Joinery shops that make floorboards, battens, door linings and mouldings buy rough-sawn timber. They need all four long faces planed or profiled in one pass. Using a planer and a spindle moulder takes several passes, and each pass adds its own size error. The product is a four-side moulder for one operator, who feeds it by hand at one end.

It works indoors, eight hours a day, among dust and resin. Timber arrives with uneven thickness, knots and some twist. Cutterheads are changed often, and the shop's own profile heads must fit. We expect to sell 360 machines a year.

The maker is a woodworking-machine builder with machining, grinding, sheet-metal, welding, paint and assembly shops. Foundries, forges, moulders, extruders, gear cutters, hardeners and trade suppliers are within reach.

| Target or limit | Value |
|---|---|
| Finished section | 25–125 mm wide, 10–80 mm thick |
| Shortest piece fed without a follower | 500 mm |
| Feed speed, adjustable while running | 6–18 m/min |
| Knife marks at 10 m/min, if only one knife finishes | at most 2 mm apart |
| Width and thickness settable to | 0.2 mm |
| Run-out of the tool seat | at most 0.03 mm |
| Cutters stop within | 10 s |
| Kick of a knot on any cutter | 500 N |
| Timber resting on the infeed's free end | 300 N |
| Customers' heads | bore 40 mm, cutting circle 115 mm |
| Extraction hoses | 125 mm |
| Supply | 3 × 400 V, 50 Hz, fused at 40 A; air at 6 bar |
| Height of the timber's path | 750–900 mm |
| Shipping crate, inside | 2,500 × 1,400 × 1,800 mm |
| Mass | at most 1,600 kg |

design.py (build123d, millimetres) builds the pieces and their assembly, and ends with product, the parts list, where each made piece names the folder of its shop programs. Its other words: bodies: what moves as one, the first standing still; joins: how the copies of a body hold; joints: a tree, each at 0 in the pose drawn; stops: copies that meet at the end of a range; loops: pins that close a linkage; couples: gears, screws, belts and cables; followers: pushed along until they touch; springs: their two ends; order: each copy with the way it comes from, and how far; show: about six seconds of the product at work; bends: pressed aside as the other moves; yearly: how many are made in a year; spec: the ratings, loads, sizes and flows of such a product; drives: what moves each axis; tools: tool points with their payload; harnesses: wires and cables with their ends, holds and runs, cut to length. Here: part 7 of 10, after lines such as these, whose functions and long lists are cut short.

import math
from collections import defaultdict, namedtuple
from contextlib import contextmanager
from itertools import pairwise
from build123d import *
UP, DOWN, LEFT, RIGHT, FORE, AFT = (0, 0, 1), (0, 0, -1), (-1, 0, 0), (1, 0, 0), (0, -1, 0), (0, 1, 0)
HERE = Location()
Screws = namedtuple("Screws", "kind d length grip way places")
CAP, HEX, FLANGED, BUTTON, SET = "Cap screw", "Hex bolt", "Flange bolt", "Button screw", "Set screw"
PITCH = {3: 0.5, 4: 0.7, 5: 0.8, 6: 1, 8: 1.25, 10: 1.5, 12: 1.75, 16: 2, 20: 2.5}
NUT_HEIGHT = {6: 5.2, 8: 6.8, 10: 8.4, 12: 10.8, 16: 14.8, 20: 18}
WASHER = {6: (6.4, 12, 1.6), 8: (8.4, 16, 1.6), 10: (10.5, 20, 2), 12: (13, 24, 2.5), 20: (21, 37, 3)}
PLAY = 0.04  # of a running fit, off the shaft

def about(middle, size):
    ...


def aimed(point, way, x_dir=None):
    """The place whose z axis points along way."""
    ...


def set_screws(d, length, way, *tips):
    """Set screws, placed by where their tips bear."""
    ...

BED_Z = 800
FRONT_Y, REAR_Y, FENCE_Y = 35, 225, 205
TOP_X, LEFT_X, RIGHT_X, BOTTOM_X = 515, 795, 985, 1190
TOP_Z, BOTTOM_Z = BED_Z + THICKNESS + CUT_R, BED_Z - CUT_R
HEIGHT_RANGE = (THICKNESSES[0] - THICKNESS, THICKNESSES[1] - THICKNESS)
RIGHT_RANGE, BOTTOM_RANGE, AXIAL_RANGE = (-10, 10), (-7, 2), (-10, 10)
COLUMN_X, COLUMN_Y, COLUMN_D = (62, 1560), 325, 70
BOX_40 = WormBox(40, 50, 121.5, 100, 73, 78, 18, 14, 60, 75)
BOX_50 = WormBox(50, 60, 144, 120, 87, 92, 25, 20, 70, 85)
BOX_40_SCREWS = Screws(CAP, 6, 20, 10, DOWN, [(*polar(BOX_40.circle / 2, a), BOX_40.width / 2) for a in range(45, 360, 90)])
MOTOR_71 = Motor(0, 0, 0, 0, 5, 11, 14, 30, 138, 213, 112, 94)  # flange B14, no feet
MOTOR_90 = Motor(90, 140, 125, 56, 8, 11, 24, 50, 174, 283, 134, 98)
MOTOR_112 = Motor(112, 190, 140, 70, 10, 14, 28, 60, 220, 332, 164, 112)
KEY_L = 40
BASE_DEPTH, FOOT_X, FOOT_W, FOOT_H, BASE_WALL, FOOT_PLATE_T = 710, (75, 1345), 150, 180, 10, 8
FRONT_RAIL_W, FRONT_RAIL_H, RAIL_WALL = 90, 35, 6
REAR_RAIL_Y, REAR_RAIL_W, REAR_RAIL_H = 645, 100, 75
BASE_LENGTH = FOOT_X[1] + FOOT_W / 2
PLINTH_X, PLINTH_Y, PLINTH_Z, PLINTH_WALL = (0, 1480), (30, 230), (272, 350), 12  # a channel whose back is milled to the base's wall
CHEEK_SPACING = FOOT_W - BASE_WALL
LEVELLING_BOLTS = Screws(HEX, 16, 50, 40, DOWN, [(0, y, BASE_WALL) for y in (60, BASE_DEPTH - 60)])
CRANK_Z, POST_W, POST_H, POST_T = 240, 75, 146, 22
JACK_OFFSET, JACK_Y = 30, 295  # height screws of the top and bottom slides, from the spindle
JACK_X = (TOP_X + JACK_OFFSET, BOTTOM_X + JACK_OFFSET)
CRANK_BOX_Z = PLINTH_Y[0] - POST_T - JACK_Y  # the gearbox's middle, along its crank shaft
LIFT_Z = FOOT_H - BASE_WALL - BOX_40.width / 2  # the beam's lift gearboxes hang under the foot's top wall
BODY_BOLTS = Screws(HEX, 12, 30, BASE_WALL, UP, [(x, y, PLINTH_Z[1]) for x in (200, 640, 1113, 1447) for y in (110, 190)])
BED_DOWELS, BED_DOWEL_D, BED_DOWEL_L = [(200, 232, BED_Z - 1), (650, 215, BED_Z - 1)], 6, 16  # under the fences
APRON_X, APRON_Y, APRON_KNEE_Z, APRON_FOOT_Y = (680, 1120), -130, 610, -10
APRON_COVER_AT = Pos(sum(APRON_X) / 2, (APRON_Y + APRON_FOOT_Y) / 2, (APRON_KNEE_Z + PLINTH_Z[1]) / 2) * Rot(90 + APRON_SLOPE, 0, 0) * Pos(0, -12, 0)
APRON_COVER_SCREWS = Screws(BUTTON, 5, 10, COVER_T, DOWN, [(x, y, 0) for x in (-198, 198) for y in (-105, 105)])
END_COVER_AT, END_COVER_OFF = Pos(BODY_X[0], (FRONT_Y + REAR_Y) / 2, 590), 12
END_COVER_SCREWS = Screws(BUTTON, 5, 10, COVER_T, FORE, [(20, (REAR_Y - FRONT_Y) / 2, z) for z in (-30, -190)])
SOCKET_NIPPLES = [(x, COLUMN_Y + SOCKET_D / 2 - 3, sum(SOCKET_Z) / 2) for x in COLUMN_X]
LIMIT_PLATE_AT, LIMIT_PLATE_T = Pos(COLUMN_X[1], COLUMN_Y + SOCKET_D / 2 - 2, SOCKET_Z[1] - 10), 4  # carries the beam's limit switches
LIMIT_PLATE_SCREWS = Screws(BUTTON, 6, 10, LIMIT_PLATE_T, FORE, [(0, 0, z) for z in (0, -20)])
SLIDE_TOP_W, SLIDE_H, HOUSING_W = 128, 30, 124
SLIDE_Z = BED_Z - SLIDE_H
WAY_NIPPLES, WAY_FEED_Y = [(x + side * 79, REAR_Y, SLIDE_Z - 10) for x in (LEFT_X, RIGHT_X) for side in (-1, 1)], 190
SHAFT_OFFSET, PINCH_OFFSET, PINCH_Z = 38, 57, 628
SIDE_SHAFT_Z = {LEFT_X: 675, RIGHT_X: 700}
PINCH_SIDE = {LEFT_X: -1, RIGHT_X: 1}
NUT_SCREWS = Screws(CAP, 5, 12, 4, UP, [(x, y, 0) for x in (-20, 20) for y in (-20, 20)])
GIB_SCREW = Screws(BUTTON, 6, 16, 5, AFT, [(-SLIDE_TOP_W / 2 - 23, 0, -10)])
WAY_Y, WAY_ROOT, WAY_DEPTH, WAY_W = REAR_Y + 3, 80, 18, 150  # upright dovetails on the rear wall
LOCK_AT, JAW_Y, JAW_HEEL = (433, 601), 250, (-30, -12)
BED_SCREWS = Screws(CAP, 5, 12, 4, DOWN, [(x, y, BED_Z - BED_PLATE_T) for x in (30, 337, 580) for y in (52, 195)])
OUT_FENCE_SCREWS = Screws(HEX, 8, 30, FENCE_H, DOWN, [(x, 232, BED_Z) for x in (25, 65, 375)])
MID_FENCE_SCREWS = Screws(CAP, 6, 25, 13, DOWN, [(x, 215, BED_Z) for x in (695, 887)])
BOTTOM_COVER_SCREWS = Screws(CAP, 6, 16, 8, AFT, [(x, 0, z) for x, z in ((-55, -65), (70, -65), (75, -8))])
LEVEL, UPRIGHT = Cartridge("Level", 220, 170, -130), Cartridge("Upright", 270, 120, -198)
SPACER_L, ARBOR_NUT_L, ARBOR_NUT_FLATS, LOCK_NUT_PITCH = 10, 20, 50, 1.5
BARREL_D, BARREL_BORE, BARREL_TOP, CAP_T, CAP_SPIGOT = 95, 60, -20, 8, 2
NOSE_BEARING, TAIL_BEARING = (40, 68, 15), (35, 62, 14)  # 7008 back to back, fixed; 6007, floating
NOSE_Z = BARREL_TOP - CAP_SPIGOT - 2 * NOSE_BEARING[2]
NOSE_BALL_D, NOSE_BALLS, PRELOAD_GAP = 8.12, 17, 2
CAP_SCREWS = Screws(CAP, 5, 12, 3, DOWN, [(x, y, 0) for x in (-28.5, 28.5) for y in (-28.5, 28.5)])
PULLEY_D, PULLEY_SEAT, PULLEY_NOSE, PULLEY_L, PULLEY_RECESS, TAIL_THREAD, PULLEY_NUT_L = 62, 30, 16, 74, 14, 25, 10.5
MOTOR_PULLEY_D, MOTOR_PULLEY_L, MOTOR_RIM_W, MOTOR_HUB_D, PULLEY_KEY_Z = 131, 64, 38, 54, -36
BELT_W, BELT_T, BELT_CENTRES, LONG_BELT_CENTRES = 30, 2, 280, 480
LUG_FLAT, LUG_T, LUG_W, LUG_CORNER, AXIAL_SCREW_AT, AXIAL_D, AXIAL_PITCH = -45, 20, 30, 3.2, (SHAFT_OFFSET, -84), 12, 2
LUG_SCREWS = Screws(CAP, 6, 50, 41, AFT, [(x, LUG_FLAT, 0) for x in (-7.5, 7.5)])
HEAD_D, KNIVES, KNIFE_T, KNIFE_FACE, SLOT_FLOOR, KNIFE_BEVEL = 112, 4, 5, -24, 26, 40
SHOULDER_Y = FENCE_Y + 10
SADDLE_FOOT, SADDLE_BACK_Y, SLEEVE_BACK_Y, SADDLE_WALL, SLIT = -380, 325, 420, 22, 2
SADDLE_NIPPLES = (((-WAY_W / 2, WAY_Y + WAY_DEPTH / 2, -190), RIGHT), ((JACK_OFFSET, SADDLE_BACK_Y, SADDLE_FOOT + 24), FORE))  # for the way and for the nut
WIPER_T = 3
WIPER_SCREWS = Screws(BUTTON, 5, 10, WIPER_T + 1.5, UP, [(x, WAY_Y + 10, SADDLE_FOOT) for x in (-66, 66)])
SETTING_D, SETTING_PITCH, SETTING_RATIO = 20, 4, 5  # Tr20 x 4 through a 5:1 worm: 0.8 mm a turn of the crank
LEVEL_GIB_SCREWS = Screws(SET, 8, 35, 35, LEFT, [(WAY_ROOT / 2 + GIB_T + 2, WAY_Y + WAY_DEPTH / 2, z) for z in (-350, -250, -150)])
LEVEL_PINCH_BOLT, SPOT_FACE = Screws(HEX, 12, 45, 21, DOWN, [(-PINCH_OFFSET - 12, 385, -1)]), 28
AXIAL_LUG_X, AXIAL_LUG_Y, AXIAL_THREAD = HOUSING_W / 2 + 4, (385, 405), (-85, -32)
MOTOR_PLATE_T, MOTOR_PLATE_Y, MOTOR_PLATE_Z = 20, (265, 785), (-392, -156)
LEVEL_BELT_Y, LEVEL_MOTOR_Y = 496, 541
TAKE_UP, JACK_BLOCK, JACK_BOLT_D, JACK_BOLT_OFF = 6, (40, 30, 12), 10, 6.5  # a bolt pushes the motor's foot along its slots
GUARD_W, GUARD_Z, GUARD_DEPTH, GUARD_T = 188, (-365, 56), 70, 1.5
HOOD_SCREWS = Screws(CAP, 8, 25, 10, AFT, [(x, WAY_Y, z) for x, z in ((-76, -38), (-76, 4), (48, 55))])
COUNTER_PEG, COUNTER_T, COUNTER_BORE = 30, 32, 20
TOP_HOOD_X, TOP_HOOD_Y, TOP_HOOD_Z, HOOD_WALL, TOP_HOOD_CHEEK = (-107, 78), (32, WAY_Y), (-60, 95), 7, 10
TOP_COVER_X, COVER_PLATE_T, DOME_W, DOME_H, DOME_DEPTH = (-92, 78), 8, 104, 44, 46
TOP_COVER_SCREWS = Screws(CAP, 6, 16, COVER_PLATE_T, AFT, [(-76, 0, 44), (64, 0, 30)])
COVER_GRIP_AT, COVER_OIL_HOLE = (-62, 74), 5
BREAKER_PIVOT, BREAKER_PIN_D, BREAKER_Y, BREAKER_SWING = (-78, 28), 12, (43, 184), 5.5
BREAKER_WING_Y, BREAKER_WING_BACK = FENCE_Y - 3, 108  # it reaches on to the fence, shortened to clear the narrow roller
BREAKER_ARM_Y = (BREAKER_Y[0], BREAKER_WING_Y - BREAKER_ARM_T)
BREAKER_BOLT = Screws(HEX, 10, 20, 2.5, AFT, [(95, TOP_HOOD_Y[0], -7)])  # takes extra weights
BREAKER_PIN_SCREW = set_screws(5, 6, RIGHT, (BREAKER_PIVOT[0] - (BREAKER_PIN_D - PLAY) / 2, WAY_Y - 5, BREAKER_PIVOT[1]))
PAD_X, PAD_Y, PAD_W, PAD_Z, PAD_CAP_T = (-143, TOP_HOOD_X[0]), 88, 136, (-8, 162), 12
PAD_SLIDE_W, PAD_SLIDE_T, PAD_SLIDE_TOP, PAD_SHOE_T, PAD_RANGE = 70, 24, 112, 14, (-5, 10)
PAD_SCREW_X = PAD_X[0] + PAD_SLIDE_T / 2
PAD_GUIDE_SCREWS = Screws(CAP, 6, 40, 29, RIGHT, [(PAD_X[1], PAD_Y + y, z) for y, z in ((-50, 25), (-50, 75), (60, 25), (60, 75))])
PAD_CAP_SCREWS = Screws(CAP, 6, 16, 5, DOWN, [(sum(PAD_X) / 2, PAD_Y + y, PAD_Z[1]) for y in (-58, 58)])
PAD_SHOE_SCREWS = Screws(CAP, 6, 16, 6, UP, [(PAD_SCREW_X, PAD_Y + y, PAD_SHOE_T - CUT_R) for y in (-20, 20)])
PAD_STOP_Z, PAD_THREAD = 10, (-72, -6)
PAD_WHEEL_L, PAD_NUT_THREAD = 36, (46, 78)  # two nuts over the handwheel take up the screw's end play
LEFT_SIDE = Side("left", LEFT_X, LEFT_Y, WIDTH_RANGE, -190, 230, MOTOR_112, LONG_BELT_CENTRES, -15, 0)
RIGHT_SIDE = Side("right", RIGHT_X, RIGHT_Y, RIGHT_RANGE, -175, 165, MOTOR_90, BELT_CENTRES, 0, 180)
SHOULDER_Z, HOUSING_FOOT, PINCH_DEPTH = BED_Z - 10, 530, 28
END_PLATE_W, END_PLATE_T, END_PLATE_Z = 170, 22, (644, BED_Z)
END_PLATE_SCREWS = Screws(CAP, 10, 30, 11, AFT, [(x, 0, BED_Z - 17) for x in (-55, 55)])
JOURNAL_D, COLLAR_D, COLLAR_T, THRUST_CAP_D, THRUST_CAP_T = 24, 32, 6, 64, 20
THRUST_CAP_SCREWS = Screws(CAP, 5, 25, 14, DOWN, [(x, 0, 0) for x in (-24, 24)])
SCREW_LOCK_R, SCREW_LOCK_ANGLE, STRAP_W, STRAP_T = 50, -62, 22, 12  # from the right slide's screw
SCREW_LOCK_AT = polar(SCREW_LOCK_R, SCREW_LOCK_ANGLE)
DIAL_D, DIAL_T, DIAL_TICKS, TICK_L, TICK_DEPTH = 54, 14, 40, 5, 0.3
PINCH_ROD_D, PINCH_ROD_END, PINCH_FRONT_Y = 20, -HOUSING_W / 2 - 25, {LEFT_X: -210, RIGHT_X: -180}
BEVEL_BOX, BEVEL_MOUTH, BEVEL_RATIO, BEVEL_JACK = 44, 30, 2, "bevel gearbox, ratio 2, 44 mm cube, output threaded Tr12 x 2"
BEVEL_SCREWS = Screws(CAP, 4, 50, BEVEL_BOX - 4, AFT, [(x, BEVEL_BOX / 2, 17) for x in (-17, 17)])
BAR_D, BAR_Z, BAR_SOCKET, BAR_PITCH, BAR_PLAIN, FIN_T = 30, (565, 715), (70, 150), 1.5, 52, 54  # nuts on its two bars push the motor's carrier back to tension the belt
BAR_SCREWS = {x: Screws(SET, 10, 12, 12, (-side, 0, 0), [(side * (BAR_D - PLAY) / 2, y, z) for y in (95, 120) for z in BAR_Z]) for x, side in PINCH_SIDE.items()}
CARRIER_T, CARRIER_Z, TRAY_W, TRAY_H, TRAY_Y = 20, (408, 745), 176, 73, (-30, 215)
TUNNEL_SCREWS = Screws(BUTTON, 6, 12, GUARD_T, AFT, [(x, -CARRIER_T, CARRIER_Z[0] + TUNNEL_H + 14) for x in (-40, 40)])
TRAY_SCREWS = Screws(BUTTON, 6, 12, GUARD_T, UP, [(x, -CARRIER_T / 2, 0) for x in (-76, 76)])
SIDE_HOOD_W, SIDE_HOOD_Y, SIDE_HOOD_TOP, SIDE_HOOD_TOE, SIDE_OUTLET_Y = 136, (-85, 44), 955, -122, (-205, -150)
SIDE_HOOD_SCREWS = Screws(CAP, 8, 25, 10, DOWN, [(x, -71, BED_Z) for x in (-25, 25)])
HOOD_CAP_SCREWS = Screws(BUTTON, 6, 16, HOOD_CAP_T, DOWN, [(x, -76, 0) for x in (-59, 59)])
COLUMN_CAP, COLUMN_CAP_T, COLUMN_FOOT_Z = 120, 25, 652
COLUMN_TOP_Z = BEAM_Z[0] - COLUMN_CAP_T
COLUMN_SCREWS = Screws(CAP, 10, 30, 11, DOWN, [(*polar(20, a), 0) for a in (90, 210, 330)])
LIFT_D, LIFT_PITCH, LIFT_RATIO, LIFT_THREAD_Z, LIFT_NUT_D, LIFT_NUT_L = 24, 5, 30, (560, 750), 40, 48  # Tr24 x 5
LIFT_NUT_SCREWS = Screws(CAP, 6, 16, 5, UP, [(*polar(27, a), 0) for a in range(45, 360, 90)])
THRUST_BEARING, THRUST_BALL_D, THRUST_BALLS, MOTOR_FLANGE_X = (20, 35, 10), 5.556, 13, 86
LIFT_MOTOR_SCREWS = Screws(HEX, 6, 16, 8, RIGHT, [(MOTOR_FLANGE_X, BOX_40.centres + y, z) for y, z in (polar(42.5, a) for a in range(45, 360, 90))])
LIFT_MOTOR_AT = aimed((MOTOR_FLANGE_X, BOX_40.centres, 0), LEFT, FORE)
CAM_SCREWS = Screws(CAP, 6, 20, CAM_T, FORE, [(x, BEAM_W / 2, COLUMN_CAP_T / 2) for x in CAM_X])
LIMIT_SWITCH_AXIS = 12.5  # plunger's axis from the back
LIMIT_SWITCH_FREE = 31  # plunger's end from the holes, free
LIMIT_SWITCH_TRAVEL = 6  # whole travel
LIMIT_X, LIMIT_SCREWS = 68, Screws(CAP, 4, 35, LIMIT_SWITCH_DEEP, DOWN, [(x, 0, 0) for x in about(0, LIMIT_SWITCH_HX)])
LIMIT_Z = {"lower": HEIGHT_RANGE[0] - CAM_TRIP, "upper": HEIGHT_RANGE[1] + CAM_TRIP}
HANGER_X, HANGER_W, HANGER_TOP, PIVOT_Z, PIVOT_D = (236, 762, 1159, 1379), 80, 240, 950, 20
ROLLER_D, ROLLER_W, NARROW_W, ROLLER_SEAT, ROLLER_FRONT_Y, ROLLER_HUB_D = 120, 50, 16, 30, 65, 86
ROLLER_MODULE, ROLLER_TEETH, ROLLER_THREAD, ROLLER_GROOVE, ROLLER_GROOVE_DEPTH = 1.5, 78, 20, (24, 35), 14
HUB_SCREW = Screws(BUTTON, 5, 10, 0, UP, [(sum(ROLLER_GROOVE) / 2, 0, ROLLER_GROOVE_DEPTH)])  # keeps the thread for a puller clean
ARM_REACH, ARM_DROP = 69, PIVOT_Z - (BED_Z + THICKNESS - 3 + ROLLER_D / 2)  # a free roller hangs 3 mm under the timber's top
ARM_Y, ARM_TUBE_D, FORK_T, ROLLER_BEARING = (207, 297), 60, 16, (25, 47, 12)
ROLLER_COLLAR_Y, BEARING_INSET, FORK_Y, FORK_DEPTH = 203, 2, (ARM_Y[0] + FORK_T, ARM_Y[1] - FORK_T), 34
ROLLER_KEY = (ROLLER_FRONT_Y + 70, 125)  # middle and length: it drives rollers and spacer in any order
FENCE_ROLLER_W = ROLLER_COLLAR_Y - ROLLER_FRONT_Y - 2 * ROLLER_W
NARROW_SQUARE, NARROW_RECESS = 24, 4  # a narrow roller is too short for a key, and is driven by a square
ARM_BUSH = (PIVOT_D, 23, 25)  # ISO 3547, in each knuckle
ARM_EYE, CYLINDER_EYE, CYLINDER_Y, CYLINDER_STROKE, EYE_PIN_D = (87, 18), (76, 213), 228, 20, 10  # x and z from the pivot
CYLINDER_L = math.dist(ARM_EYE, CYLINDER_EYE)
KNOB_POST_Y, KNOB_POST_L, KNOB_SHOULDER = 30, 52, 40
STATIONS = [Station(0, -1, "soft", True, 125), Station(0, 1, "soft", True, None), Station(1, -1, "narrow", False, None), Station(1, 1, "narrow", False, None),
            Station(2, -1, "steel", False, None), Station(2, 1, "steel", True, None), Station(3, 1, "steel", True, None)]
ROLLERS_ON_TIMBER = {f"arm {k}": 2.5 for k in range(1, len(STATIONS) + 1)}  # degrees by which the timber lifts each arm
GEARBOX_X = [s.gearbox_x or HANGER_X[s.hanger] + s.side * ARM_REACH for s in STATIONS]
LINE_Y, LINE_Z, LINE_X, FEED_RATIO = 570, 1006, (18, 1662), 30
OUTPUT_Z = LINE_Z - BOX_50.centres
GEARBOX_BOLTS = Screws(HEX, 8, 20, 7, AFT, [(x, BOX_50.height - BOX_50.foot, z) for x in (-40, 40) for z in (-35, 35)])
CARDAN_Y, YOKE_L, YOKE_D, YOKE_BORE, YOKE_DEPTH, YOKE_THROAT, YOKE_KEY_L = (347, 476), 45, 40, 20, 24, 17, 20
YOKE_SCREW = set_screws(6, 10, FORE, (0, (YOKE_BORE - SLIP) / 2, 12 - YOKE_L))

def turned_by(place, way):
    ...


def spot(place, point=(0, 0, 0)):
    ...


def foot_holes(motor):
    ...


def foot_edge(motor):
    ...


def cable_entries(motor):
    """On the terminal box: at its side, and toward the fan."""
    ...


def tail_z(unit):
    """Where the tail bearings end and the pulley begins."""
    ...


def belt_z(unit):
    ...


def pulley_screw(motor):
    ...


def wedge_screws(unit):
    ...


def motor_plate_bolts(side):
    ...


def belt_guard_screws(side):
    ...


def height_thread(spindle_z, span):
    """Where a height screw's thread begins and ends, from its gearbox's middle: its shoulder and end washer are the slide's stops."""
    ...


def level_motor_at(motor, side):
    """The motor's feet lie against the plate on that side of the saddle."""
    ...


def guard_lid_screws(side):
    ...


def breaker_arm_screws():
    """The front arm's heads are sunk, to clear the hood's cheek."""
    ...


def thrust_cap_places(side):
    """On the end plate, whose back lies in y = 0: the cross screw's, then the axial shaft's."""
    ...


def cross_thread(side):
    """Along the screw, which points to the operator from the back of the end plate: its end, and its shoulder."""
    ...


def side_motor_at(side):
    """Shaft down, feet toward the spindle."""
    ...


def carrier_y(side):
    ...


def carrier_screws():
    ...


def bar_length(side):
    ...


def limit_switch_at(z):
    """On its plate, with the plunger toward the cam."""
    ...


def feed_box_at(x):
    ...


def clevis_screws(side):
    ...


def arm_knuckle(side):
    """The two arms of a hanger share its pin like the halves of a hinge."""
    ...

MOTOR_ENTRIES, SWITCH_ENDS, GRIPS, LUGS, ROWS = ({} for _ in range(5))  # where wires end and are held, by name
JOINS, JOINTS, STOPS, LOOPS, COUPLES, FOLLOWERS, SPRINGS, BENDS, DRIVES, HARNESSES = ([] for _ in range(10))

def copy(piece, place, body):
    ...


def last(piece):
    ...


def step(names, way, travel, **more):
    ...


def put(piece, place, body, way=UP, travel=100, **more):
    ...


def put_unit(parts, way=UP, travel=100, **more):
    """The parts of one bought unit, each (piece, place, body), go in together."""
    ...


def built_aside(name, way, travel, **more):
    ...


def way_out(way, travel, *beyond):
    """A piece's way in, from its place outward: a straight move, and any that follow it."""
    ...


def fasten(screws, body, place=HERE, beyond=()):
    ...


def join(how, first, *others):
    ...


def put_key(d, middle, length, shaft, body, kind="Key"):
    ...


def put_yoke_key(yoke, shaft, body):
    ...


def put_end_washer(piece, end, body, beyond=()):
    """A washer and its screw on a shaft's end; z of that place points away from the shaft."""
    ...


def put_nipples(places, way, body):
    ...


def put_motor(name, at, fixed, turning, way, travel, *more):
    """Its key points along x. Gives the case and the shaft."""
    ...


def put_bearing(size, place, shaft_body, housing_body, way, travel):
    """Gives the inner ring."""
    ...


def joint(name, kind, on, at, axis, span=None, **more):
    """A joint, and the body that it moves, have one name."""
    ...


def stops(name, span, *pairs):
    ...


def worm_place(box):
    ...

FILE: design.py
def fit_base():
    """Fillet welds all round; the plinth's top is milled after welding."""
    feet = [put("Outfeed foot", Pos(FOOT_X[0], 0, 0), "frame")]
    front = join("weld", put("Front rail", Pos(FOOT_W, FRONT_RAIL_W / 2, FOOT_H), "frame"), feet[0])
    feet.append(join("weld", put("Infeed foot", Pos(FOOT_X[1], 0, 0), "frame", RIGHT), front))
    rear = join("weld", put("Rear rail", Pos(0, REAR_RAIL_Y, FOOT_H), "frame"), *feet)
    for x in (0, BASE_LENGTH - RAIL_WALL):
        join("weld", put("Rail cap", Pos(x, REAR_RAIL_Y, FOOT_H), "frame"), rear)
    legs = []
    for x, foot in zip(FOOT_X, feet):
        for y, way in ((0, FORE), (BASE_DEPTH - FOOT_PLATE_T, AFT)):
            join("weld", put("Foot plate", Pos(x, y, 0), "frame", way), foot)
        legs += [join("weld", put("Plinth cheek", Pos(at, 0, FOOT_H), "frame"), foot) for at in about(x, CHEEK_SPACING)]
        legs.append(join("weld", put("Plinth web", Pos(x, PLINTH_Y[0] + 2, FOOT_H), "frame", UP, 130), foot))
    plinth = join("weld", put("Plinth rail", Pos(0, sum(PLINTH_Y) / 2, PLINTH_Z[1]), "frame"), *legs)
    for x, way in ((PLINTH_X[0], LEFT), (PLINTH_X[1] - BASE_WALL, RIGHT)):
        join("weld", put("Plinth cap", Pos(x, sum(PLINTH_Y) / 2, PLINTH_Z[1]), "frame", way), plinth)
    for x in JACK_X:
        join("weld", put("Crank post", Pos(x - BOX_40.centres, PLINTH_Y[0] - POST_T, CRANK_Z), "frame", FORE), front, plinth)
        join("weld", put("Gearbox angle", Pos(x, JACK_Y, CRANK_Z), "frame", AFT), plinth)
    join("weld", put("Lift outrigger", Pos(COLUMN_X[1], COLUMN_Y, FOOT_H), "frame", RIGHT), feet[1])
    for x, seat in zip(COLUMN_X, (feet[0], last("Lift outrigger"))):
        join("press", put("Bearing cup", Pos(x, COLUMN_Y, FOOT_H), "frame"), seat)
    for k, x in enumerate(JACK_X, 1):
        join("glue", put("Post plate", aimed((x - BOX_40.centres, PLINTH_Y[0] - POST_T, FOOT_H + POST_H - 17), FORE), "frame", FORE), f"Crank post-{k}")
    for x in FOOT_X:
        step([copy(f"Nut M{LEVELLING_BOLTS.d}", Pos(x, y, z), "frame") for _, y, z in LEVELLING_BOLTS.places], UP, 5)
        fasten(LEVELLING_BOLTS, "frame", Pos(x, 0, 0))


def fit_body():
    body = put("Body", HERE, "frame")
    fasten(BODY_BOLTS, "frame")
    put("Bed plate", Pos(0, 0, BED_Z), "frame")
    join("press", body, *step([copy(f"Dowel {BED_DOWEL_D}x{BED_DOWEL_L}", aimed(p, DOWN), "frame") for p in BED_DOWELS], UP, 20))
    fasten(BED_SCREWS, "frame")
    put_nipples(WAY_NIPPLES + SOCKET_NIPPLES, FORE, "frame")
    put("Outfeed fence", Pos(0, FENCE_Y, BED_Z), "frame")
    fasten(OUT_FENCE_SCREWS, "frame")
    put("End cover", END_COVER_AT, "frame", LEFT)
    fasten(END_COVER_SCREWS, "frame", END_COVER_AT)


def close_apron():
    put("Middle fence", Pos(0, FENCE_Y, BED_Z), "frame", UP, 250)
    fasten(MID_FENCE_SCREWS, "frame")
    put("Apron cover", APRON_COVER_AT, "frame", turned_by(APRON_COVER_AT, UP), 30)
    fasten(APRON_COVER_SCREWS, "frame", APRON_COVER_AT)


def fit_cartridge(head, unit, at, way, travel):
    """Built and run in on the bench. head is top, bottom, left or right."""
    turning, fixed, nose, back = f"{head} spindle", f"{head} barrel", turned_by(at, UP), turned_by(at, DOWN)
    tail, tail_cap = tail_z(unit), at * aimed((0, 0, BARREL_TOP - unit.barrel), DOWN)
    with built_aside(f"{head} cartridge", way, travel):
        shaft = put(f"{head.capitalize()} spindle", at, turning)
        put("Nose cap", at * Pos(0, 0, BARREL_TOP), fixed, back, 400)
        for flip in (0, 180):
            join("press", put_bearing(7008, at * Pos(0, 0, NOSE_Z + NOSE_BEARING[2]) * Rot(flip, 0, 0), turning, fixed, back, 400), shaft)
        put("Bearing nut", at * Pos(0, 0, NOSE_Z - 9), turning, back, 400)
        put(f"{unit.name} barrel", at, fixed, back, 400)
        fasten(CAP_SCREWS, fixed, at * Pos(0, 0, BARREL_TOP))
        for k in (1, 0):
            join("press", put_bearing(6007, at * Pos(0, 0, tail + k * TAIL_BEARING[2]), turning, fixed, back, 120), shaft)
        put("Preload spring", at * Pos(0, 0, tail - PRELOAD_GAP), fixed, back)
        put("Tail cap", tail_cap, fixed, back)
        fasten(CAP_SCREWS, fixed, tail_cap)
        put_key(PULLEY_SEAT, tail + PULLEY_KEY_Z, KEY_L, at, turning)
        put("Spindle pulley", at * Pos(0, 0, tail), turning, back)
        put("Pulley nut", at * Pos(0, 0, tail - PULLEY_L + PULLEY_RECESS - PULLEY_NUT_L), turning, back)
    lug = put("Axial nut", at * Pos(0, 0, unit.lug), fixed, turned_by(at, FORE), 30)
    fasten(LUG_SCREWS, fixed, at * Pos(0, 0, unit.lug))
    joint(fixed, "slide", f"{head} slide", spot(at, (0, 0, -120)), nose, AXIAL_RANGE)
    joint(turning, "hinge", fixed, spot(at, (0, 0, NOSE_Z)), nose)
    return lug


def fit_cutterhead(head, unit, at, hand):
    """hand is 1 where the spindle turns anticlockwise, seen from its nut."""
    body, nose, middle = f"{head} spindle", turned_by(at, UP), at * Pos(0, 0, unit.head / 2) * Rot(0 if hand > 0 else 180, 0, 0)
    with built_aside(f"{head} cutterhead", nose, unit.head + 60):
        put(f"{unit.name} cutterhead", middle, body)
        for k in range(KNIVES):
            place = middle * Rot(0, 0, 360 * k / KNIVES)
            with built_aside(f"{head} knife set {k + 1}", nose, unit.head + 10):
                put(f"{unit.name} wedge", place, body)
                put(f"{unit.name} knife", place, body, turned_by(place, FORE), 10)
            fasten(wedge_screws(unit), body, place)
    put("Arbor spacer", at * Pos(0, 0, unit.head), body, nose, 50)
    put("Arbor nut" if hand > 0 else "Left hand arbor nut", at * Pos(0, 0, unit.head + SPACER_L), body, nose, 50)


def fit_spindle_motor(head, motor, at, plate_t, way):
    """Bolted through its plate, with a nut on each foot."""
    slide, rotor, out = f"{head} slide", f"{head} motor", turned_by(at, AFT)
    by = put_motor(f"Motor {motor.height}", at, slide, rotor, way, 300)
    MOTOR_ENTRIES[head] = by[0], at * cable_entries(motor)[head != "bottom"]
    step([copy(f"Nut M{motor.bolt}", at * aimed((x, y + motor.foot, z), AFT, UP), slide) for x, y, z in foot_holes(motor)], out, 5)
    fasten(Screws(FLANGED, motor.bolt, {8: 40, 10: 45}[motor.bolt], plate_t, AFT, foot_holes(motor)), slide, at)
    joint(rotor, "hinge", slide, spot(at), turned_by(at, UP))
    speed_up = (MOTOR_PULLEY_D + BELT_T) / (PULLEY_D + BELT_T)
    torque, rpm = {90: (7.3, 2870), 112: (13.2, 2890)}[motor.height]
    DRIVES.append({"joint": f"{head} spindle", "by": by, "rated": round(0.97 * torque / speed_up, 1), "peak": round(2.2 * torque / speed_up, 1), "speed": round(6 * rpm * speed_up), "brake": True})


def fit_motor_pulley(head, motor, at, way, *beyond):
    with built_aside(f"{head} motor pulley", way, MOTOR_PULLEY_L + 12, **way_out(way, MOTOR_PULLEY_L + 12, *beyond)):
        put(f"Motor pulley {motor.shaft}", at, f"{head} motor")
        fasten(pulley_screw(motor), f"{head} motor", at)


def fit_belt(head, piece, motor, middle, toward, axis):
    band = put(piece, aimed(middle, axis, Vector(toward).normalized()), f"{head} slide", in_place="wound")
    COUPLES.append({"follows": f"{head} motor", "drive": f"{head} spindle", "between": [last(f"Motor pulley {motor.shaft}"), last("Spindle pulley")], "belt": band})


def fit_counter(at, case_body, hub_body, seat):
    """The case is pegged to its seat, the hub is set-screwed to the shaft."""
    case, _ = put_unit([("Counter case", at, case_body), ("Counter hub", at, hub_body)], FORE, 80)
    join("press", case, seat)
    fasten(set_screws(5, 6, LEFT, ((COUNTER_BORE - PLAY) / 2, 0, COUNTER_T + 6)), hub_body, at)


def fit_level_head(head, x, z, span, motor, side):
    slide, screw, crank, axial = (f"{head} {word}" for word in ("slide", "screw", "crank", "axial screw"))
    at, box, end = Pos(x, 0, z), Pos(x + JACK_OFFSET, JACK_Y, CRANK_Z) * Rot(0, 0, 90), height_thread(z, span)[1]
    crank_at = aimed((x + JACK_OFFSET - BOX_40.centres, PLINTH_Y[0] - POST_T, CRANK_Z), FORE, LEFT)
    jack = spot(level_motor_at(motor, side), (side * foot_edge(motor), JACK_BOLT_OFF - motor.height, -motor.setback - motor.along / 2))

    _, wheel, pinion = put_unit([("Setting gearbox case", box, "frame"), ("Setting gearbox wheel", box, screw), ("Setting gearbox worm", box * worm_place(BOX_40), crank)], path=[[0, 0, 8], [0, 130, 0], [0, 0, 300]])
    fasten(BOX_40_SCREWS, "frame", box * Rot(180, 0, 0))
    collar = put("Collar 20", crank_at * Pos(0, 0, -POST_T - 11.1), crank, path=[[-60, 0, 0], [0, -100, 0]])
    with built_aside(f"{head} crank shaft", FORE, 350):
        join("clamp", put("Crank shaft", crank_at, crank), collar)
        put_key(BOX_40.worm_bore, CRANK_BOX_Z, KEY_L, crank_at, crank)
    nut_at = at * Pos(JACK_OFFSET, JACK_Y, SADDLE_FOOT)
    with built_aside(f"{head} height screw", UP, 100):
        spindle_screw = put(f"{head.capitalize()} height screw", box, screw)
        put_key(BOX_40.bore, 0, KEY_L, box, screw)
        nut = put("Slide nut", nut_at, slide, UP, 150)
        washer = put_end_washer("End washer", box * Pos(0, 0, end), screw)
    put_end_washer("End washer", box * aimed((0, 0, -BOX_40.hub / 2), DOWN), screw)

    with built_aside(f"{head} saddle", UP, 480):
        saddle = put("Spindle saddle", at, slide)
        put("Saddle gib", at, slide, DOWN, 300)
        fasten(LEVEL_GIB_SCREWS, slide, at)
        step([copy(f"Nut M{LEVEL_GIB_SCREWS.d}", at * aimed((WAY_W / 2, *p[1:]), RIGHT, UP), slide) for p in LEVEL_GIB_SCREWS.places], RIGHT, 15)
        for place, way in SADDLE_NIPPLES:
            put_nipples([spot(at, place)], way, slide)
        put("Way wiper", at * Pos(0, 0, SADDLE_FOOT - WIPER_T), slide, DOWN, 10)
        put("Wiper plate", at * Pos(0, 0, SADDLE_FOOT - WIPER_SCREWS.grip), slide, DOWN, 10)
        fasten(WIPER_SCREWS, slide, at)
        lug = fit_cartridge(head, LEVEL, aimed((x, SHOULDER_Y, z), FORE, UP), AFT, 450)
        fasten(LEVEL_PINCH_BOLT, slide, at)
        axial_at = at * aimed((-AXIAL_SCREW_AT[1], AXIAL_LUG_Y[1], AXIAL_SCREW_AT[0]), AFT)
        collar = put("Collar 14", axial_at * Pos(0, 0, AXIAL_LUG_Y[0] - AXIAL_LUG_Y[1] - 11.1), axial, RIGHT, 30)
        join("clamp", put("Axial screw", axial_at, axial, AFT), collar)
        with built_aside(f"{head} motor plate unit", (side, 0, 0), 50):
            plate = put(f"{head.capitalize()} motor plate", at, slide)
            join("weld", put("Jack block", at * Pos(*jack[:2], MOTOR_PLATE_Z[1]) * Rot(0, 0, 90 - 90 * side), slide), plate)
        fasten(motor_plate_bolts(side), slide, at)
    fasten(NUT_SCREWS, slide, nut_at, [(0, 0, -8), (0, 500, 0)])

    put("Belt guard", at * Pos(side * (WAY_W - GUARD_W) / 2, 0, 0), slide, path=[[0, 90, 0], [-side * 40, 0, 0], [0, 260, 0]])
    fasten(belt_guard_screws(side), slide, at, [(-side * 8, 0, 0), (0, -30, 0), (-side * 400, 0, 0)])
    motor_at = at * level_motor_at(motor, side)
    fit_spindle_motor(head, motor, motor_at, MOTOR_PLATE_T, AFT)
    fit_motor_pulley(head, motor, motor_at * Pos(0, 0, MOTOR_PULLEY_L) * Rot(180, 0, 0), FORE, (-side * 400, 0, 0))
    fit_belt(head, "Short belt", motor, (x, LEVEL_BELT_Y, z), (spot(motor_at)[0] - x, 0, spot(motor_at)[2] - z), AFT)
    length = {90: 80, 112: 50}[motor.height]
    put(f"Nut M{JACK_BOLT_D}", at * Pos(*jack[:2], MOTOR_PLATE_Z[1] + JACK_BLOCK[2]), slide, UP, 10)
    fasten(Screws(HEX, JACK_BOLT_D, length, length, DOWN, [jack]), slide, at)
    put(f"{head.capitalize()} guard lid", at, slide, path=[[0, -14, 0], [0, 0, -66], [-side * 220, 0, 0]])
    fasten(guard_lid_screws(side), slide, at)

    turns = 360 / SETTING_PITCH
    joint(slide, "slide", "frame", (x, WAY_Y + WAY_DEPTH / 2, z - 250), UP, span)
    joint(screw, "hinge", "frame", spot(box), UP)
    joint(crank, "hinge", "frame", spot(crank_at), AFT, [-v * turns * SETTING_RATIO for v in span])
    joint(axial, "hinge", slide, spot(axial_at), FORE, [v * 360 / AXIAL_PITCH for v in AXIAL_RANGE])
    COUPLES.append({"follows": screw, "drive": crank, "ratio": 1 / SETTING_RATIO, "between": [wheel, pinion], "unit": True})
    COUPLES.append({"follows": slide, "drive": screw, "ratio": -1 / turns, "between": [nut, spindle_screw]})
    COUPLES.append({"follows": f"{head} barrel", "drive": axial, "ratio": -AXIAL_PITCH / 360, "between": [lug, last("Axial screw")]})
    stops(slide, span, (nut, spindle_screw), (nut, washer))
    stops(f"{head} barrel", AXIAL_RANGE, (lug, saddle))


def fit_bottom_head():
    fit_level_head("bottom", BOTTOM_X, BOTTOM_Z, BOTTOM_RANGE, MOTOR_90, -1)
    fit_cutterhead("bottom", LEVEL, aimed((BOTTOM_X, SHOULDER_Y, BOTTOM_Z), FORE, UP), -1)
    put("Bottom cover", Pos(BOTTOM_X, FRONT_Y, BOTTOM_Z), "frame", FORE, 200)
    fasten(BOTTOM_COVER_SCREWS, "frame", Pos(BOTTOM_X, FRONT_Y, BOTTOM_Z))


def fit_top_head():
    at, slide = Pos(TOP_X, 0, TOP_Z), "top slide"
    fit_level_head("top", TOP_X, TOP_Z, HEIGHT_RANGE, MOTOR_112, 1)
    fit_counter(aimed((JACK_X[0] - BOX_40.centres, PLINTH_Y[0] - POST_T, CRANK_Z), FORE), "frame", "top crank", "Crank post-1")

    lock = aimed((LOCK_AT[0], FRONT_Y, LOCK_AT[1]), FORE)
    put("Lock jaw", Pos(LOCK_AT[0], JAW_Y, LOCK_AT[1]), "frame", LEFT, 60)
    put("Lock washer", lock, "frame", FORE)
    put("Lock rod", lock * Pos(0, 0, 6), "frame", FORE, 260)
    put("Large lever", lock * Pos(0, 0, 44) * Rot(0, 0, -114), "frame", FORE)

    pin_at = at * aimed((BREAKER_PIVOT[0], 0, BREAKER_PIVOT[1]), AFT)
    with built_aside("top hood unit", FORE, 260):
        hood = put("Top hood", at, slide)
        with built_aside("chip breaker unit", RIGHT, 200):
            breaker = put("Chip breaker", at, "chip breaker")
            for y, way, screws in zip(BREAKER_ARM_Y, (FORE, AFT), breaker_arm_screws()):
                put("Breaker arm", at * Pos(0, y, 0), "chip breaker", way, 40)
                fasten(screws, "chip breaker", at)
        put("Breaker spacer", pin_at * Pos(0, 0, BREAKER_WING_Y), slide, DOWN, 120)
        put("Breaker pin", pin_at * Pos(0, 0, TOP_HOOD_Y[0]), slide, FORE, 220)
        fasten(BREAKER_PIN_SCREW, slide, at)
    fasten(HOOD_SCREWS, slide, at)
    put("Large washer", at * aimed(BREAKER_BOLT.places[0], FORE), "chip breaker", FORE)
    fasten(BREAKER_BOLT, "chip breaker", at)
    joint("chip breaker", "hinge", slide, spot(at, (BREAKER_PIVOT[0], 120, BREAKER_PIVOT[1])), FORE, (0, BREAKER_SWING), holds_by="load")
    stops("chip breaker", (0,), (breaker, hood))
    fit_cutterhead("top", LEVEL, aimed((TOP_X, SHOULDER_Y, TOP_Z), FORE, UP), 1)
    cover = at * Pos(0, TOP_HOOD_Y[0], 0)
    put("Top cover", cover, slide, FORE)
    fasten(TOP_COVER_SCREWS, slide, cover)
    put("Cover grip", cover * aimed((COVER_GRIP_AT[0], -COVER_PLATE_T, COVER_GRIP_AT[1]), FORE), slide, FORE)

    screw_at = at * Pos(PAD_SCREW_X, PAD_Y, PAD_Z[1])
    with built_aside("pressure pad", LEFT, 120):
        guide = put("Pad guide", at, slide)
        pad = put("Pad slide", at, "pad", DOWN, 130)
        pin = join("press", put("Dowel 6x16", at * aimed((PAD_X[0] + PAD_SLIDE_T - 5, PAD_Y, PAD_STOP_Z), RIGHT), slide, RIGHT, 40), guide)
        put("Pad shoe", at, "pad", DOWN)
        fasten(PAD_SHOE_SCREWS, "pad", at)
        screw = put("Pad screw", screw_at, "pad screw")
        put("Pad cap", at, slide)
        fasten(PAD_CAP_SCREWS, slide, at)
        wheel_at = screw_at * Pos(0, 0, PAD_CAP_T + 0.1)
        put("Pad handwheel", wheel_at, "pad screw")
        for k in range(2):
            put("Nut M12", wheel_at * Pos(0, 0, PAD_WHEEL_L + k * NUT_HEIGHT[12]) * Rot(0, 0, 30 * k), "pad screw", UP, 40)
        fasten(set_screws(6, 6, LEFT, ((12 - PLAY) / 2, 0, PAD_CAP_T + 12.1)), "pad screw", screw_at)
    fasten(PAD_GUIDE_SCREWS, slide, at)
    joint("pad", "slide", slide, spot(at, (PAD_SCREW_X, PAD_Y, 50)), UP, PAD_RANGE)
    joint("pad screw", "hinge", slide, spot(screw_at), UP, [-v * 360 / PITCH[12] for v in PAD_RANGE])
    COUPLES.append({"follows": "pad", "drive": "pad screw", "ratio": -PITCH[12] / 360, "between": [pad, screw]})
    stops("pad", PAD_RANGE, (pad, pin))


def fit_side_head(side, hand, first_cap, lever_angle):
    head, name, z = side.name, side.name.capitalize(), SIDE_SHAFT_Z[side.x]
    slide, screw, axial, jack = (f"{head} {word}" for word in ("slide", "screw", "axial shaft", "axial screw"))
    at, plate_at, spindle_at = Pos(side.x, side.y, 0), Pos(side.x, side.plate_y, 0), Pos(side.x, side.y, SHOULDER_Z)
    box, nut_at = at * Pos(*AXIAL_SCREW_AT, z), aimed((side.x - SHAFT_OFFSET, APRON_Y, z), AFT)

    with built_aside(f"{head} slide unit", AFT, 450):
        casting = put(f"{name} slide", at, slide)
        lug = fit_cartridge(head, UPRIGHT, spindle_at, DOWN, 450)
        _, pinion, jack_screw = put_unit([("Bevel jack case", box, slide), ("Bevel jack pinion", box * aimed((0, 0, 0), FORE), axial), ("Bevel jack screw", box * aimed((0, 0, 0), DOWN), jack)], path=[[0, 0, 735 - z], [120, 0, 0]])
        fasten(BEVEL_SCREWS, slide, box)
    put("Slide gib", Pos(side.x, APRON_Y, BED_Z), "frame", FORE, 450)
    fasten(GIB_SCREW, "frame", Pos(side.x, APRON_Y, BED_Z))
    nut = put("Slide nut", nut_at, "frame", FORE)
    fasten(NUT_SCREWS, "frame", nut_at)
    plate = put(f"{name} end plate", plate_at, slide, FORE)
    fasten(END_PLATE_SCREWS, slide, plate_at)
    join("glue", put("Legend plate", plate_at * aimed((0, -END_PLATE_T, 752), FORE), slide, FORE), plate)

    caps = [plate_at * place for place in thrust_cap_places(side)]
    screw_at, axial_at = (cap * Pos(0, 0, -END_PLATE_T) for cap in caps)
    cross = put(f"{name} cross screw", screw_at, screw, FORE, 220)
    washer = put_end_washer("End washer", screw_at * aimed((0, 0, cross_thread(side)[0]), DOWN), screw, [(0, 0, 520 - z), (0, -300, 0)])
    put(f"{name} axial shaft", axial_at, axial, FORE, 400)
    if first_cap == "Locking cap":
        put("Lock strap", caps[0] * Rot(0, 0, SCREW_LOCK_ANGLE), slide, FORE)
    for piece, cap in zip((first_cap, "Thrust cap"), caps):
        put(piece, cap, slide, FORE)
        fasten(THRUST_CAP_SCREWS, slide, cap)
    rod_x = side.x + PINCH_SIDE[side.x] * PINCH_OFFSET
    put(f"{name} pinch rod", aimed((rod_x, side.y - HOUSING_W / 2, PINCH_Z), FORE), slide, FORE, 520)
    put("Large lever", aimed((rod_x, PINCH_FRONT_Y[side.x], PINCH_Z), FORE) * Rot(0, 0, lever_angle), slide, FORE)

    carrier, motor_at = at * Pos(0, carrier_y(side), 0), at * side_motor_at(side)
    with built_aside(f"{head} motor unit", AFT, 300):
        put(f"{name} motor carrier", carrier, slide)
        for k, bar in enumerate(BAR_Z, 1):
            with built_aside(f"{head} bar {k}", FORE, 20):
                put(f"{name} carrier bar", carrier * aimed((0, -CARRIER_T, bar), FORE), slide)
                put("Take-up nut", at * aimed((0, BAR_SOCKET[1], bar), AFT), slide, AFT, bar_length(side))
        fasten(carrier_screws(), slide, carrier)
        put(f"{name} belt cover", carrier, slide, DOWN, 120)
        fasten(TUNNEL_SCREWS, slide, carrier)
        fit_spindle_motor(head, side.motor, motor_at, CARRIER_T, AFT)
        fit_motor_pulley(head, side.motor, motor_at, DOWN)
    fasten(BAR_SCREWS[side.x], slide, at, [(0, 160, 0) if side is LEFT_SIDE else (58, 0, 0), (0, 0, 500)])
    fit_belt(head, "Long belt" if side.centres > BELT_CENTRES else "Short belt", side.motor, spot(spindle_at, (0, 0, belt_z(UPRIGHT))), (*spot(side_motor_at(side))[:2], 0), UP)
    tray = carrier * Pos(side.motor_x, 0, CARRIER_Z[0])
    with built_aside(f"{head} tray", AFT, 520):
        pan = put(f"{name} belt tray", tray, slide)
        join("weld", put("Tray lid", tray * Pos(0, 0, TRAY_H), slide), pan)
    fasten(TRAY_SCREWS, slide, tray)

    hood = at * Rot(0, 0, side.hood_turn)
    put(f"{name} hood", hood, slide, UP, 200)
    fasten(SIDE_HOOD_SCREWS, slide, hood)
    fit_cutterhead(head, UPRIGHT, spindle_at, hand)
    put("Hood cap", hood * Pos(0, 0, SIDE_HOOD_TOP), slide)
    fasten(HOOD_CAP_SCREWS, slide, hood * Pos(0, 0, SIDE_HOOD_TOP))

    joint(slide, "slide", "frame", (side.x, 50, SLIDE_Z), AFT, side.span)
    joint(screw, "hinge", slide, spot(screw_at), AFT, [v * 360 / SETTING_PITCH for v in side.span])
    joint(axial, "hinge", slide, spot(axial_at), AFT, [v * 360 * BEVEL_RATIO / AXIAL_PITCH for v in AXIAL_RANGE])
    joint(jack, "hinge", slide, spot(box), UP)
    COUPLES.append({"follows": slide, "drive": screw, "ratio": SETTING_PITCH / 360, "between": [nut, cross]})
    COUPLES.append({"follows": jack, "drive": axial, "ratio": 1 / BEVEL_RATIO, "between": [jack_screw, pinion], "unit": True})
    COUPLES.append({"follows": f"{head} barrel", "drive": jack, "ratio": -AXIAL_PITCH / 360, "between": [lug, jack_screw]})
    stops(slide, side.span, (washer, nut), (cross, nut))
    stops(f"{head} barrel", AXIAL_RANGE, (lug, casting))
    return [cap * Pos(0, 0, THRUST_CAP_T) for cap in caps]


def fit_side_heads():
    seats = fit_side_head(RIGHT_SIDE, 1, "Locking cap", -42)
    for seat, body, out in zip(seats, ("right screw", "right axial shaft"), (26, 0.5)):
        put("Dial", seat * Pos(0, 0, out), body, FORE)
        fasten(set_screws(6, 16, LEFT, ((COUNTER_BORE - PLAY) / 2, 0, out + DIAL_T / 2)), body, seat)
    put("Large lever", seats[0] * Pos(*SCREW_LOCK_AT, STRAP_T - THRUST_CAP_T) * Rot(0, 0, -66), "right slide", FORE)
    seats = fit_side_head(LEFT_SIDE, -1, "Counter cap", -52)
    fit_counter(seats[0], "left slide", "left screw", last("Counter cap"))


def fit_lift_drive():
    """One motor turns both column screws through a shaft and two self-locking worms."""
    boxes = [Pos(x, COLUMN_Y, LIFT_Z) for x in COLUMN_X]
    worm_at = worm_place(BOX_40) * Rot(0, 0, 180)
    shaft_at, units = boxes[0] * worm_at, []
    for k, (box, name) in enumerate(zip(boxes, ("Lift gearbox", "Lift drive")), 1):
        units.append(put_unit([(f"{name} case", box, "frame"), (f"{name} wheel", box, f"lift screw {k}"), (f"{name} worm", box * worm_at, "lift shaft")], path=[[0, 0, -8], [250, 0, 0]]))
        fasten(BOX_40_SCREWS, "frame", box)
    with built_aside("lift shaft", RIGHT, 1700):
        put("Lift shaft", shaft_at, "lift shaft")
        for x in COLUMN_X:
            put_key(BOX_40.worm_bore, x - COLUMN_X[0], 40, shaft_at, "lift shaft")
    by = put_motor("Lift motor", boxes[1] * LIFT_MOTOR_AT, "frame", "lift shaft", RIGHT, 100, "cowl")
    for place in LIFT_MOTOR_SCREWS.places:
        fasten(LIFT_MOTOR_SCREWS._replace(places=[place]), "frame", boxes[1], [(0, math.copysign(150, place[1] - BOX_40.centres), 0)])
    MOTOR_ENTRIES["lift"] = by[0], boxes[1] * LIFT_MOTOR_AT * cable_entries(MOTOR_71)[1]
    joint("beam", "slide", "frame", (COLUMN_X[0], COLUMN_Y, BED_Z), UP, HEIGHT_RANGE)
    joint("lift shaft", "hinge", "frame", spot(shaft_at), RIGHT)
    DRIVES.append({"joint": "beam", "by": by, "rated": 15000, "peak": 22000, "speed": round(1370 / LIFT_RATIO * LIFT_PITCH / 60, 1), "brake": False})
    return units


def fit_columns(units):
    for k, (x, (_, wheel, pinion)) in enumerate(zip(COLUMN_X, units), 1):
        body, box, foot, top = f"lift screw {k}", Pos(x, COLUMN_Y, LIFT_Z), Pos(x, COLUMN_Y, COLUMN_FOOT_Z), Pos(x, COLUMN_Y, COLUMN_TOP_Z)
        seat, height = Pos(x, COLUMN_Y, FOOT_H), THRUST_BEARING[2]
        with built_aside(f"lift screw unit {k}", UP, 800):
            screw = put("Lift screw", box, body)
            *_, race = put_unit([("Thrust bearing seat", seat, "frame"), ("Thrust bearing balls", seat * Pos(0, 0, height / 2), body), ("Thrust bearing race", seat * aimed((0, 0, height), DOWN), body)], DOWN, 120)
            join("press", race, screw)
            put_key(BOX_40.bore, 0, KEY_L, box, body)
        put_end_washer("End washer", box * aimed((0, 0, -BOX_40.hub / 2), DOWN), body)
        with built_aside(f"column {k}", UP, 250):
            put("Column", foot, "beam")
            nut = put("Lift nut", foot, "beam", DOWN)
            fasten(LIFT_NUT_SCREWS, "beam", foot)
            put("Column cap", top, "beam")
            fasten(COLUMN_SCREWS, "beam", top)
        joint(body, "hinge", "frame", spot(box), UP)
        COUPLES.append({"follows": body, "drive": "beam", "ratio": -360 / LIFT_PITCH, "between": [screw, nut]})
        if k == 2:
            COUPLES.append({"follows": "lift shaft", "drive": body, "ratio": LIFT_RATIO, "between": [pinion, wheel], "unit": True})

def fit_beam_limits():
    top = Pos(COLUMN_X[1], COLUMN_Y, COLUMN_TOP_Z)
    cam = put("Limit cam", top, "beam", AFT)
    fasten(CAM_SCREWS, "beam", top)
    with built_aside("limit switches", RIGHT, 200):
        put("Limit plate", LIMIT_PLATE_AT, "frame")
        for end, z in LIMIT_Z.items():
            at, body = LIMIT_PLATE_AT * limit_switch_at(z), f"{end} limit"
            switch, plunger = put_unit([("Limit switch body", at, "frame"), ("Limit switch plunger", at, body)], AFT)
            fasten(LIMIT_SCREWS, "frame", at)
            put_switch_gland(end, switch, at, "frame")
            joint(body, "slide", "frame", spot(at, (0, LIMIT_SWITCH_FREE, LIMIT_SWITCH_AXIS)), RIGHT, (0, LIMIT_SWITCH_TRAVEL))
            FOLLOWERS.append({"joint": body, "between": [plunger, cam], "toward": -1})
    fasten(LIMIT_PLATE_SCREWS, "frame", LIMIT_PLATE_AT)


def arm_swing():
    """The angle through which an arm rises in its cylinder's stroke."""
    a, b = math.hypot(*ARM_EYE), math.hypot(*CYLINDER_EYE)
    down, up = (math.degrees(math.acos((a * a + b * b - c * c) / (2 * a * b))) for c in (CYLINDER_L, CYLINDER_L - CYLINDER_STROKE))
    return down - up


def cardan_line(k):
    """The two joints' centres, the shaft's direction, and the axis of the outer yokes' pins."""
    station = STATIONS[k - 1]
    near = Vector(HANGER_X[station.hanger] + station.side * ARM_REACH, CARDAN_Y[0], PIVOT_Z - ARM_DROP)
    far = Vector(GEARBOX_X[k - 1], CARDAN_Y[1], OUTPUT_Z)
    way = (far - near).normalized()
    return near, far, way, way.cross(Vector(AFT)).normalized()


def roller_shaft_at(k):
    near, _, _, pin = cardan_line(k)
    return aimed((near.X, 0, near.Z), AFT, pin)


def fit_arm(k, station, hanger_at):
    arm, roller, shaft = f"arm {k}", f"roller {k}", roller_shaft_at(k)
    with built_aside(f"arm unit {k}", DOWN, 120):
        casting = put("Leading arm" if station.side > 0 else "Trailing arm", hanger_at, arm)
        join("press", put("Arm bush", hanger_at * aimed((0, (sum(arm_knuckle(station.side)) - ARM_BUSH[2]) / 2, 0), AFT), arm, FORE, 40), casting)
        front = put_bearing(6005, shaft * Pos(0, 0, ARM_Y[0] + BEARING_INSET), roller, arm, FORE, 30)
        rear = put_bearing(6005, shaft * Pos(0, 0, ARM_Y[1] - BEARING_INSET - ROLLER_BEARING[2]), roller, arm, AFT, 30)
        join("press", put("Short roller shaft" if station.roller == "narrow" else "Roller shaft", shaft, roller, FORE, 140), front, rear)
        put("Yoke spacer", shaft * Pos(0, 0, ARM_Y[1] - BEARING_INSET), roller, AFT, 40)
        put_yoke_key(CARDAN_Y[0] - YOKE_L, shaft, roller)
    joint(arm, "hinge", "beam", spot(hanger_at, (0, sum(ARM_Y) / 2, 0)), (0, -station.side, 0), (0, arm_swing()))
    joint(roller, "hinge", arm, spot(shaft, (0, 0, sum(ARM_Y) / 2)), AFT)
    return casting


def fit_rollers(k, station):
    body, shaft = f"roller {k}", roller_shaft_at(k)
    if station.roller == "narrow":
        put("Narrow roller", shaft * Pos(0, 0, ROLLER_COLLAR_Y - NARROW_W), body, FORE)
        put_end_washer("Hub washer", shaft * aimed((0, 0, ROLLER_COLLAR_Y - NARROW_W + NARROW_RECESS), DOWN), body)
        return
    put_key(ROLLER_SEAT, *ROLLER_KEY, shaft, body)
    put("Fence roller" if station.roller == "steel" else "Roller spacer", shaft * Pos(0, 0, ROLLER_COLLAR_Y - FENCE_ROLLER_W), body, FORE, 170)
    for n in (1, 0):
        place = shaft * Pos(0, 0, ROLLER_FRONT_Y + n * ROLLER_W)
        if station.roller == "steel":
            put("Toothed roller", place, body, FORE, 120)
        else:
            with built_aside(f"soft roller {k}{'ab'[n]}", FORE, 120):
                hub = put("Roller hub", place, body)
                join("overmould", put("Roller tyre", place, body, FORE, 60), hub)
    if station.roller == "soft":
        fasten(HUB_SCREW, body, shaft * Pos(0, 0, ROLLER_FRONT_Y))
    seat = shaft * aimed((0, 0, ROLLER_FRONT_Y + 2), DOWN)
    put(f"Washer M{ROLLER_THREAD}", seat, body, FORE, 30)
    put(f"Nut M{ROLLER_THREAD}", seat * Pos(0, 0, WASHER[ROLLER_THREAD][2]), body, FORE, 30)


def cylinder_at(station):
    """At its upper eye, with x toward its port."""
    top, low = (Vector(HANGER_X[station.hanger] + station.side * x, CYLINDER_Y, PIVOT_Z + z) for x, z in (CYLINDER_EYE, ARM_EYE))
    return aimed(top, (top - low).normalized(), Vector(AFT).cross(top - low) * station.side)


def fit_cylinder(k, station, hanger_at, arm):
    side, barrel_body, rod_body, at = station.side, f"cylinder {k}", f"piston {k}", cylinder_at(station)
    top, low, up = at.position, Vector(spot(at, (0, 0, -CYLINDER_L))), Vector(turned_by(at, UP))
    put("Leading clevis" if side > 0 else "Trailing clevis", Pos(top), "beam", FORE)
    fasten(clevis_screws(side), "beam", hanger_at, [(side * 50, 0, 0), (0, 0, 150)])
    head, _, rod = put_unit([("Cylinder body", at, barrel_body), ("Cylinder tube", at, barrel_body), ("Cylinder rod", at, rod_body)], path=[[side * 45, 0, 0], [0, -100, 0]])
    put("Clevis pin", aimed(top + Vector(0, -19, 0), AFT), "beam", FORE)
    join("press", put("Dowel 10x24", aimed(low + Vector(0, -12, 0), AFT), f"arm {k}", FORE), arm)
    tip = top + Vector(0, KNOB_POST_Y, (EYE_PIN_D - PLAY) / 2)
    if station.knob:
        put("Knob post", Pos(tip), "beam")
        put("Nut M10", Pos(tip) * Pos(0, 0, KNOB_POST_L - NUT_HEIGHT[10]), "beam")
        put("Star knob", Pos(tip) * Pos(0, 0, KNOB_POST_L), "beam")
    else:
        fasten(set_screws(8, 12, DOWN, tuple(tip)), "beam")
    joint(barrel_body, "hinge", "beam", top, AFT)
    joint(rod_body, "slide", barrel_body, top - up * 100, up, (0, CYLINDER_STROKE))
    LOOPS.append({"between": [rod_body, f"arm {k}"], "at": list(low), "axis": list(AFT)})
    stops(f"arm {k}", (0, arm_swing()), (rod, head))
    DRIVES.append({"joint": f"arm {k}", "by": [head, rod], "rated": 44, "peak": 66, "speed": 60, "brake": False})  # at 4 and at 6 bar


def output_body(k):
    return "feed" if k == len(STATIONS) else f"output {k}"


def fit_roller_drive(k):
    near, far, way, pin = cardan_line(k)
    output, cross_pin = output_body(k), pin.cross(way)
    box, output_at = feed_box_at(far.X), aimed((far.X, LINE_Y, OUTPUT_Z), FORE, pin)
    yokes = aimed(near, AFT, pin), aimed(far, FORE, pin)
    put_unit([("Cardan yoke", yokes[0], f"roller {k}"), ("Cardan cross", aimed(near, way, pin), f"near cross {k}"), ("Cardan spline", aimed(near, -way, cross_pin), f"spline {k}"),
              ("Cardan sleeve", aimed(far, way, cross_pin), f"sleeve {k}"), ("Cardan cross", aimed(far, way, pin), f"far cross {k}"), ("Cardan yoke", yokes[1], output)], AFT, 40)
    with built_aside(f"feed gearbox {k}", AFT, 150):
        _, wheel, pinion = put_unit([("Feed gearbox case", box, "beam"), ("Feed gearbox wheel", output_at, output), ("Feed gearbox worm", box * worm_place(BOX_50), "line shaft")])
        with built_aside(f"output shaft {k}", AFT, 140):
            put("Output shaft", output_at, output)
            put_key(BOX_50.bore, 0, 40, output_at, output)
        put_yoke_key(LINE_Y - CARDAN_Y[1] - YOKE_L, output_at, output)
    fasten(GEARBOX_BOLTS, "beam", box)
    for yoke, body in zip(yokes, (f"roller {k}", output)):
        fasten(YOKE_SCREW, body, yoke)
    joint(output, "hinge", "beam", spot(output_at), AFT, **({"after": dict.fromkeys(ROLLERS_ON_TIMBER, 0)} if output == "feed" else {}))  # the air holds the arms on their stops
    joint(f"far cross {k}", "hinge", output, far, pin)
    joint(f"sleeve {k}", "hinge", f"far cross {k}", far, cross_pin)
    joint(f"spline {k}", "slide", f"sleeve {k}", (near + far) / 2, way)
    joint(f"near cross {k}", "hinge", f"spline {k}", near, cross_pin)
    LOOPS.extend({"between": [f"near cross {k}", f"roller {k}"], "at": list(near + pin * end), "axis": list(pin)} for end in about(0, YOKE_D - 12))  # the cross's two trunnions
    if output == "feed":
        COUPLES.insert(0, {"follows": "line shaft", "drive": output, "ratio": FEED_RATIO, "between": [pinion, wheel], "unit": True})
    else:
        COUPLES.append({"follows": output, "drive": "line shaft", "ratio": 1 / FEED_RATIO, "between": [wheel, pinion], "unit": True})
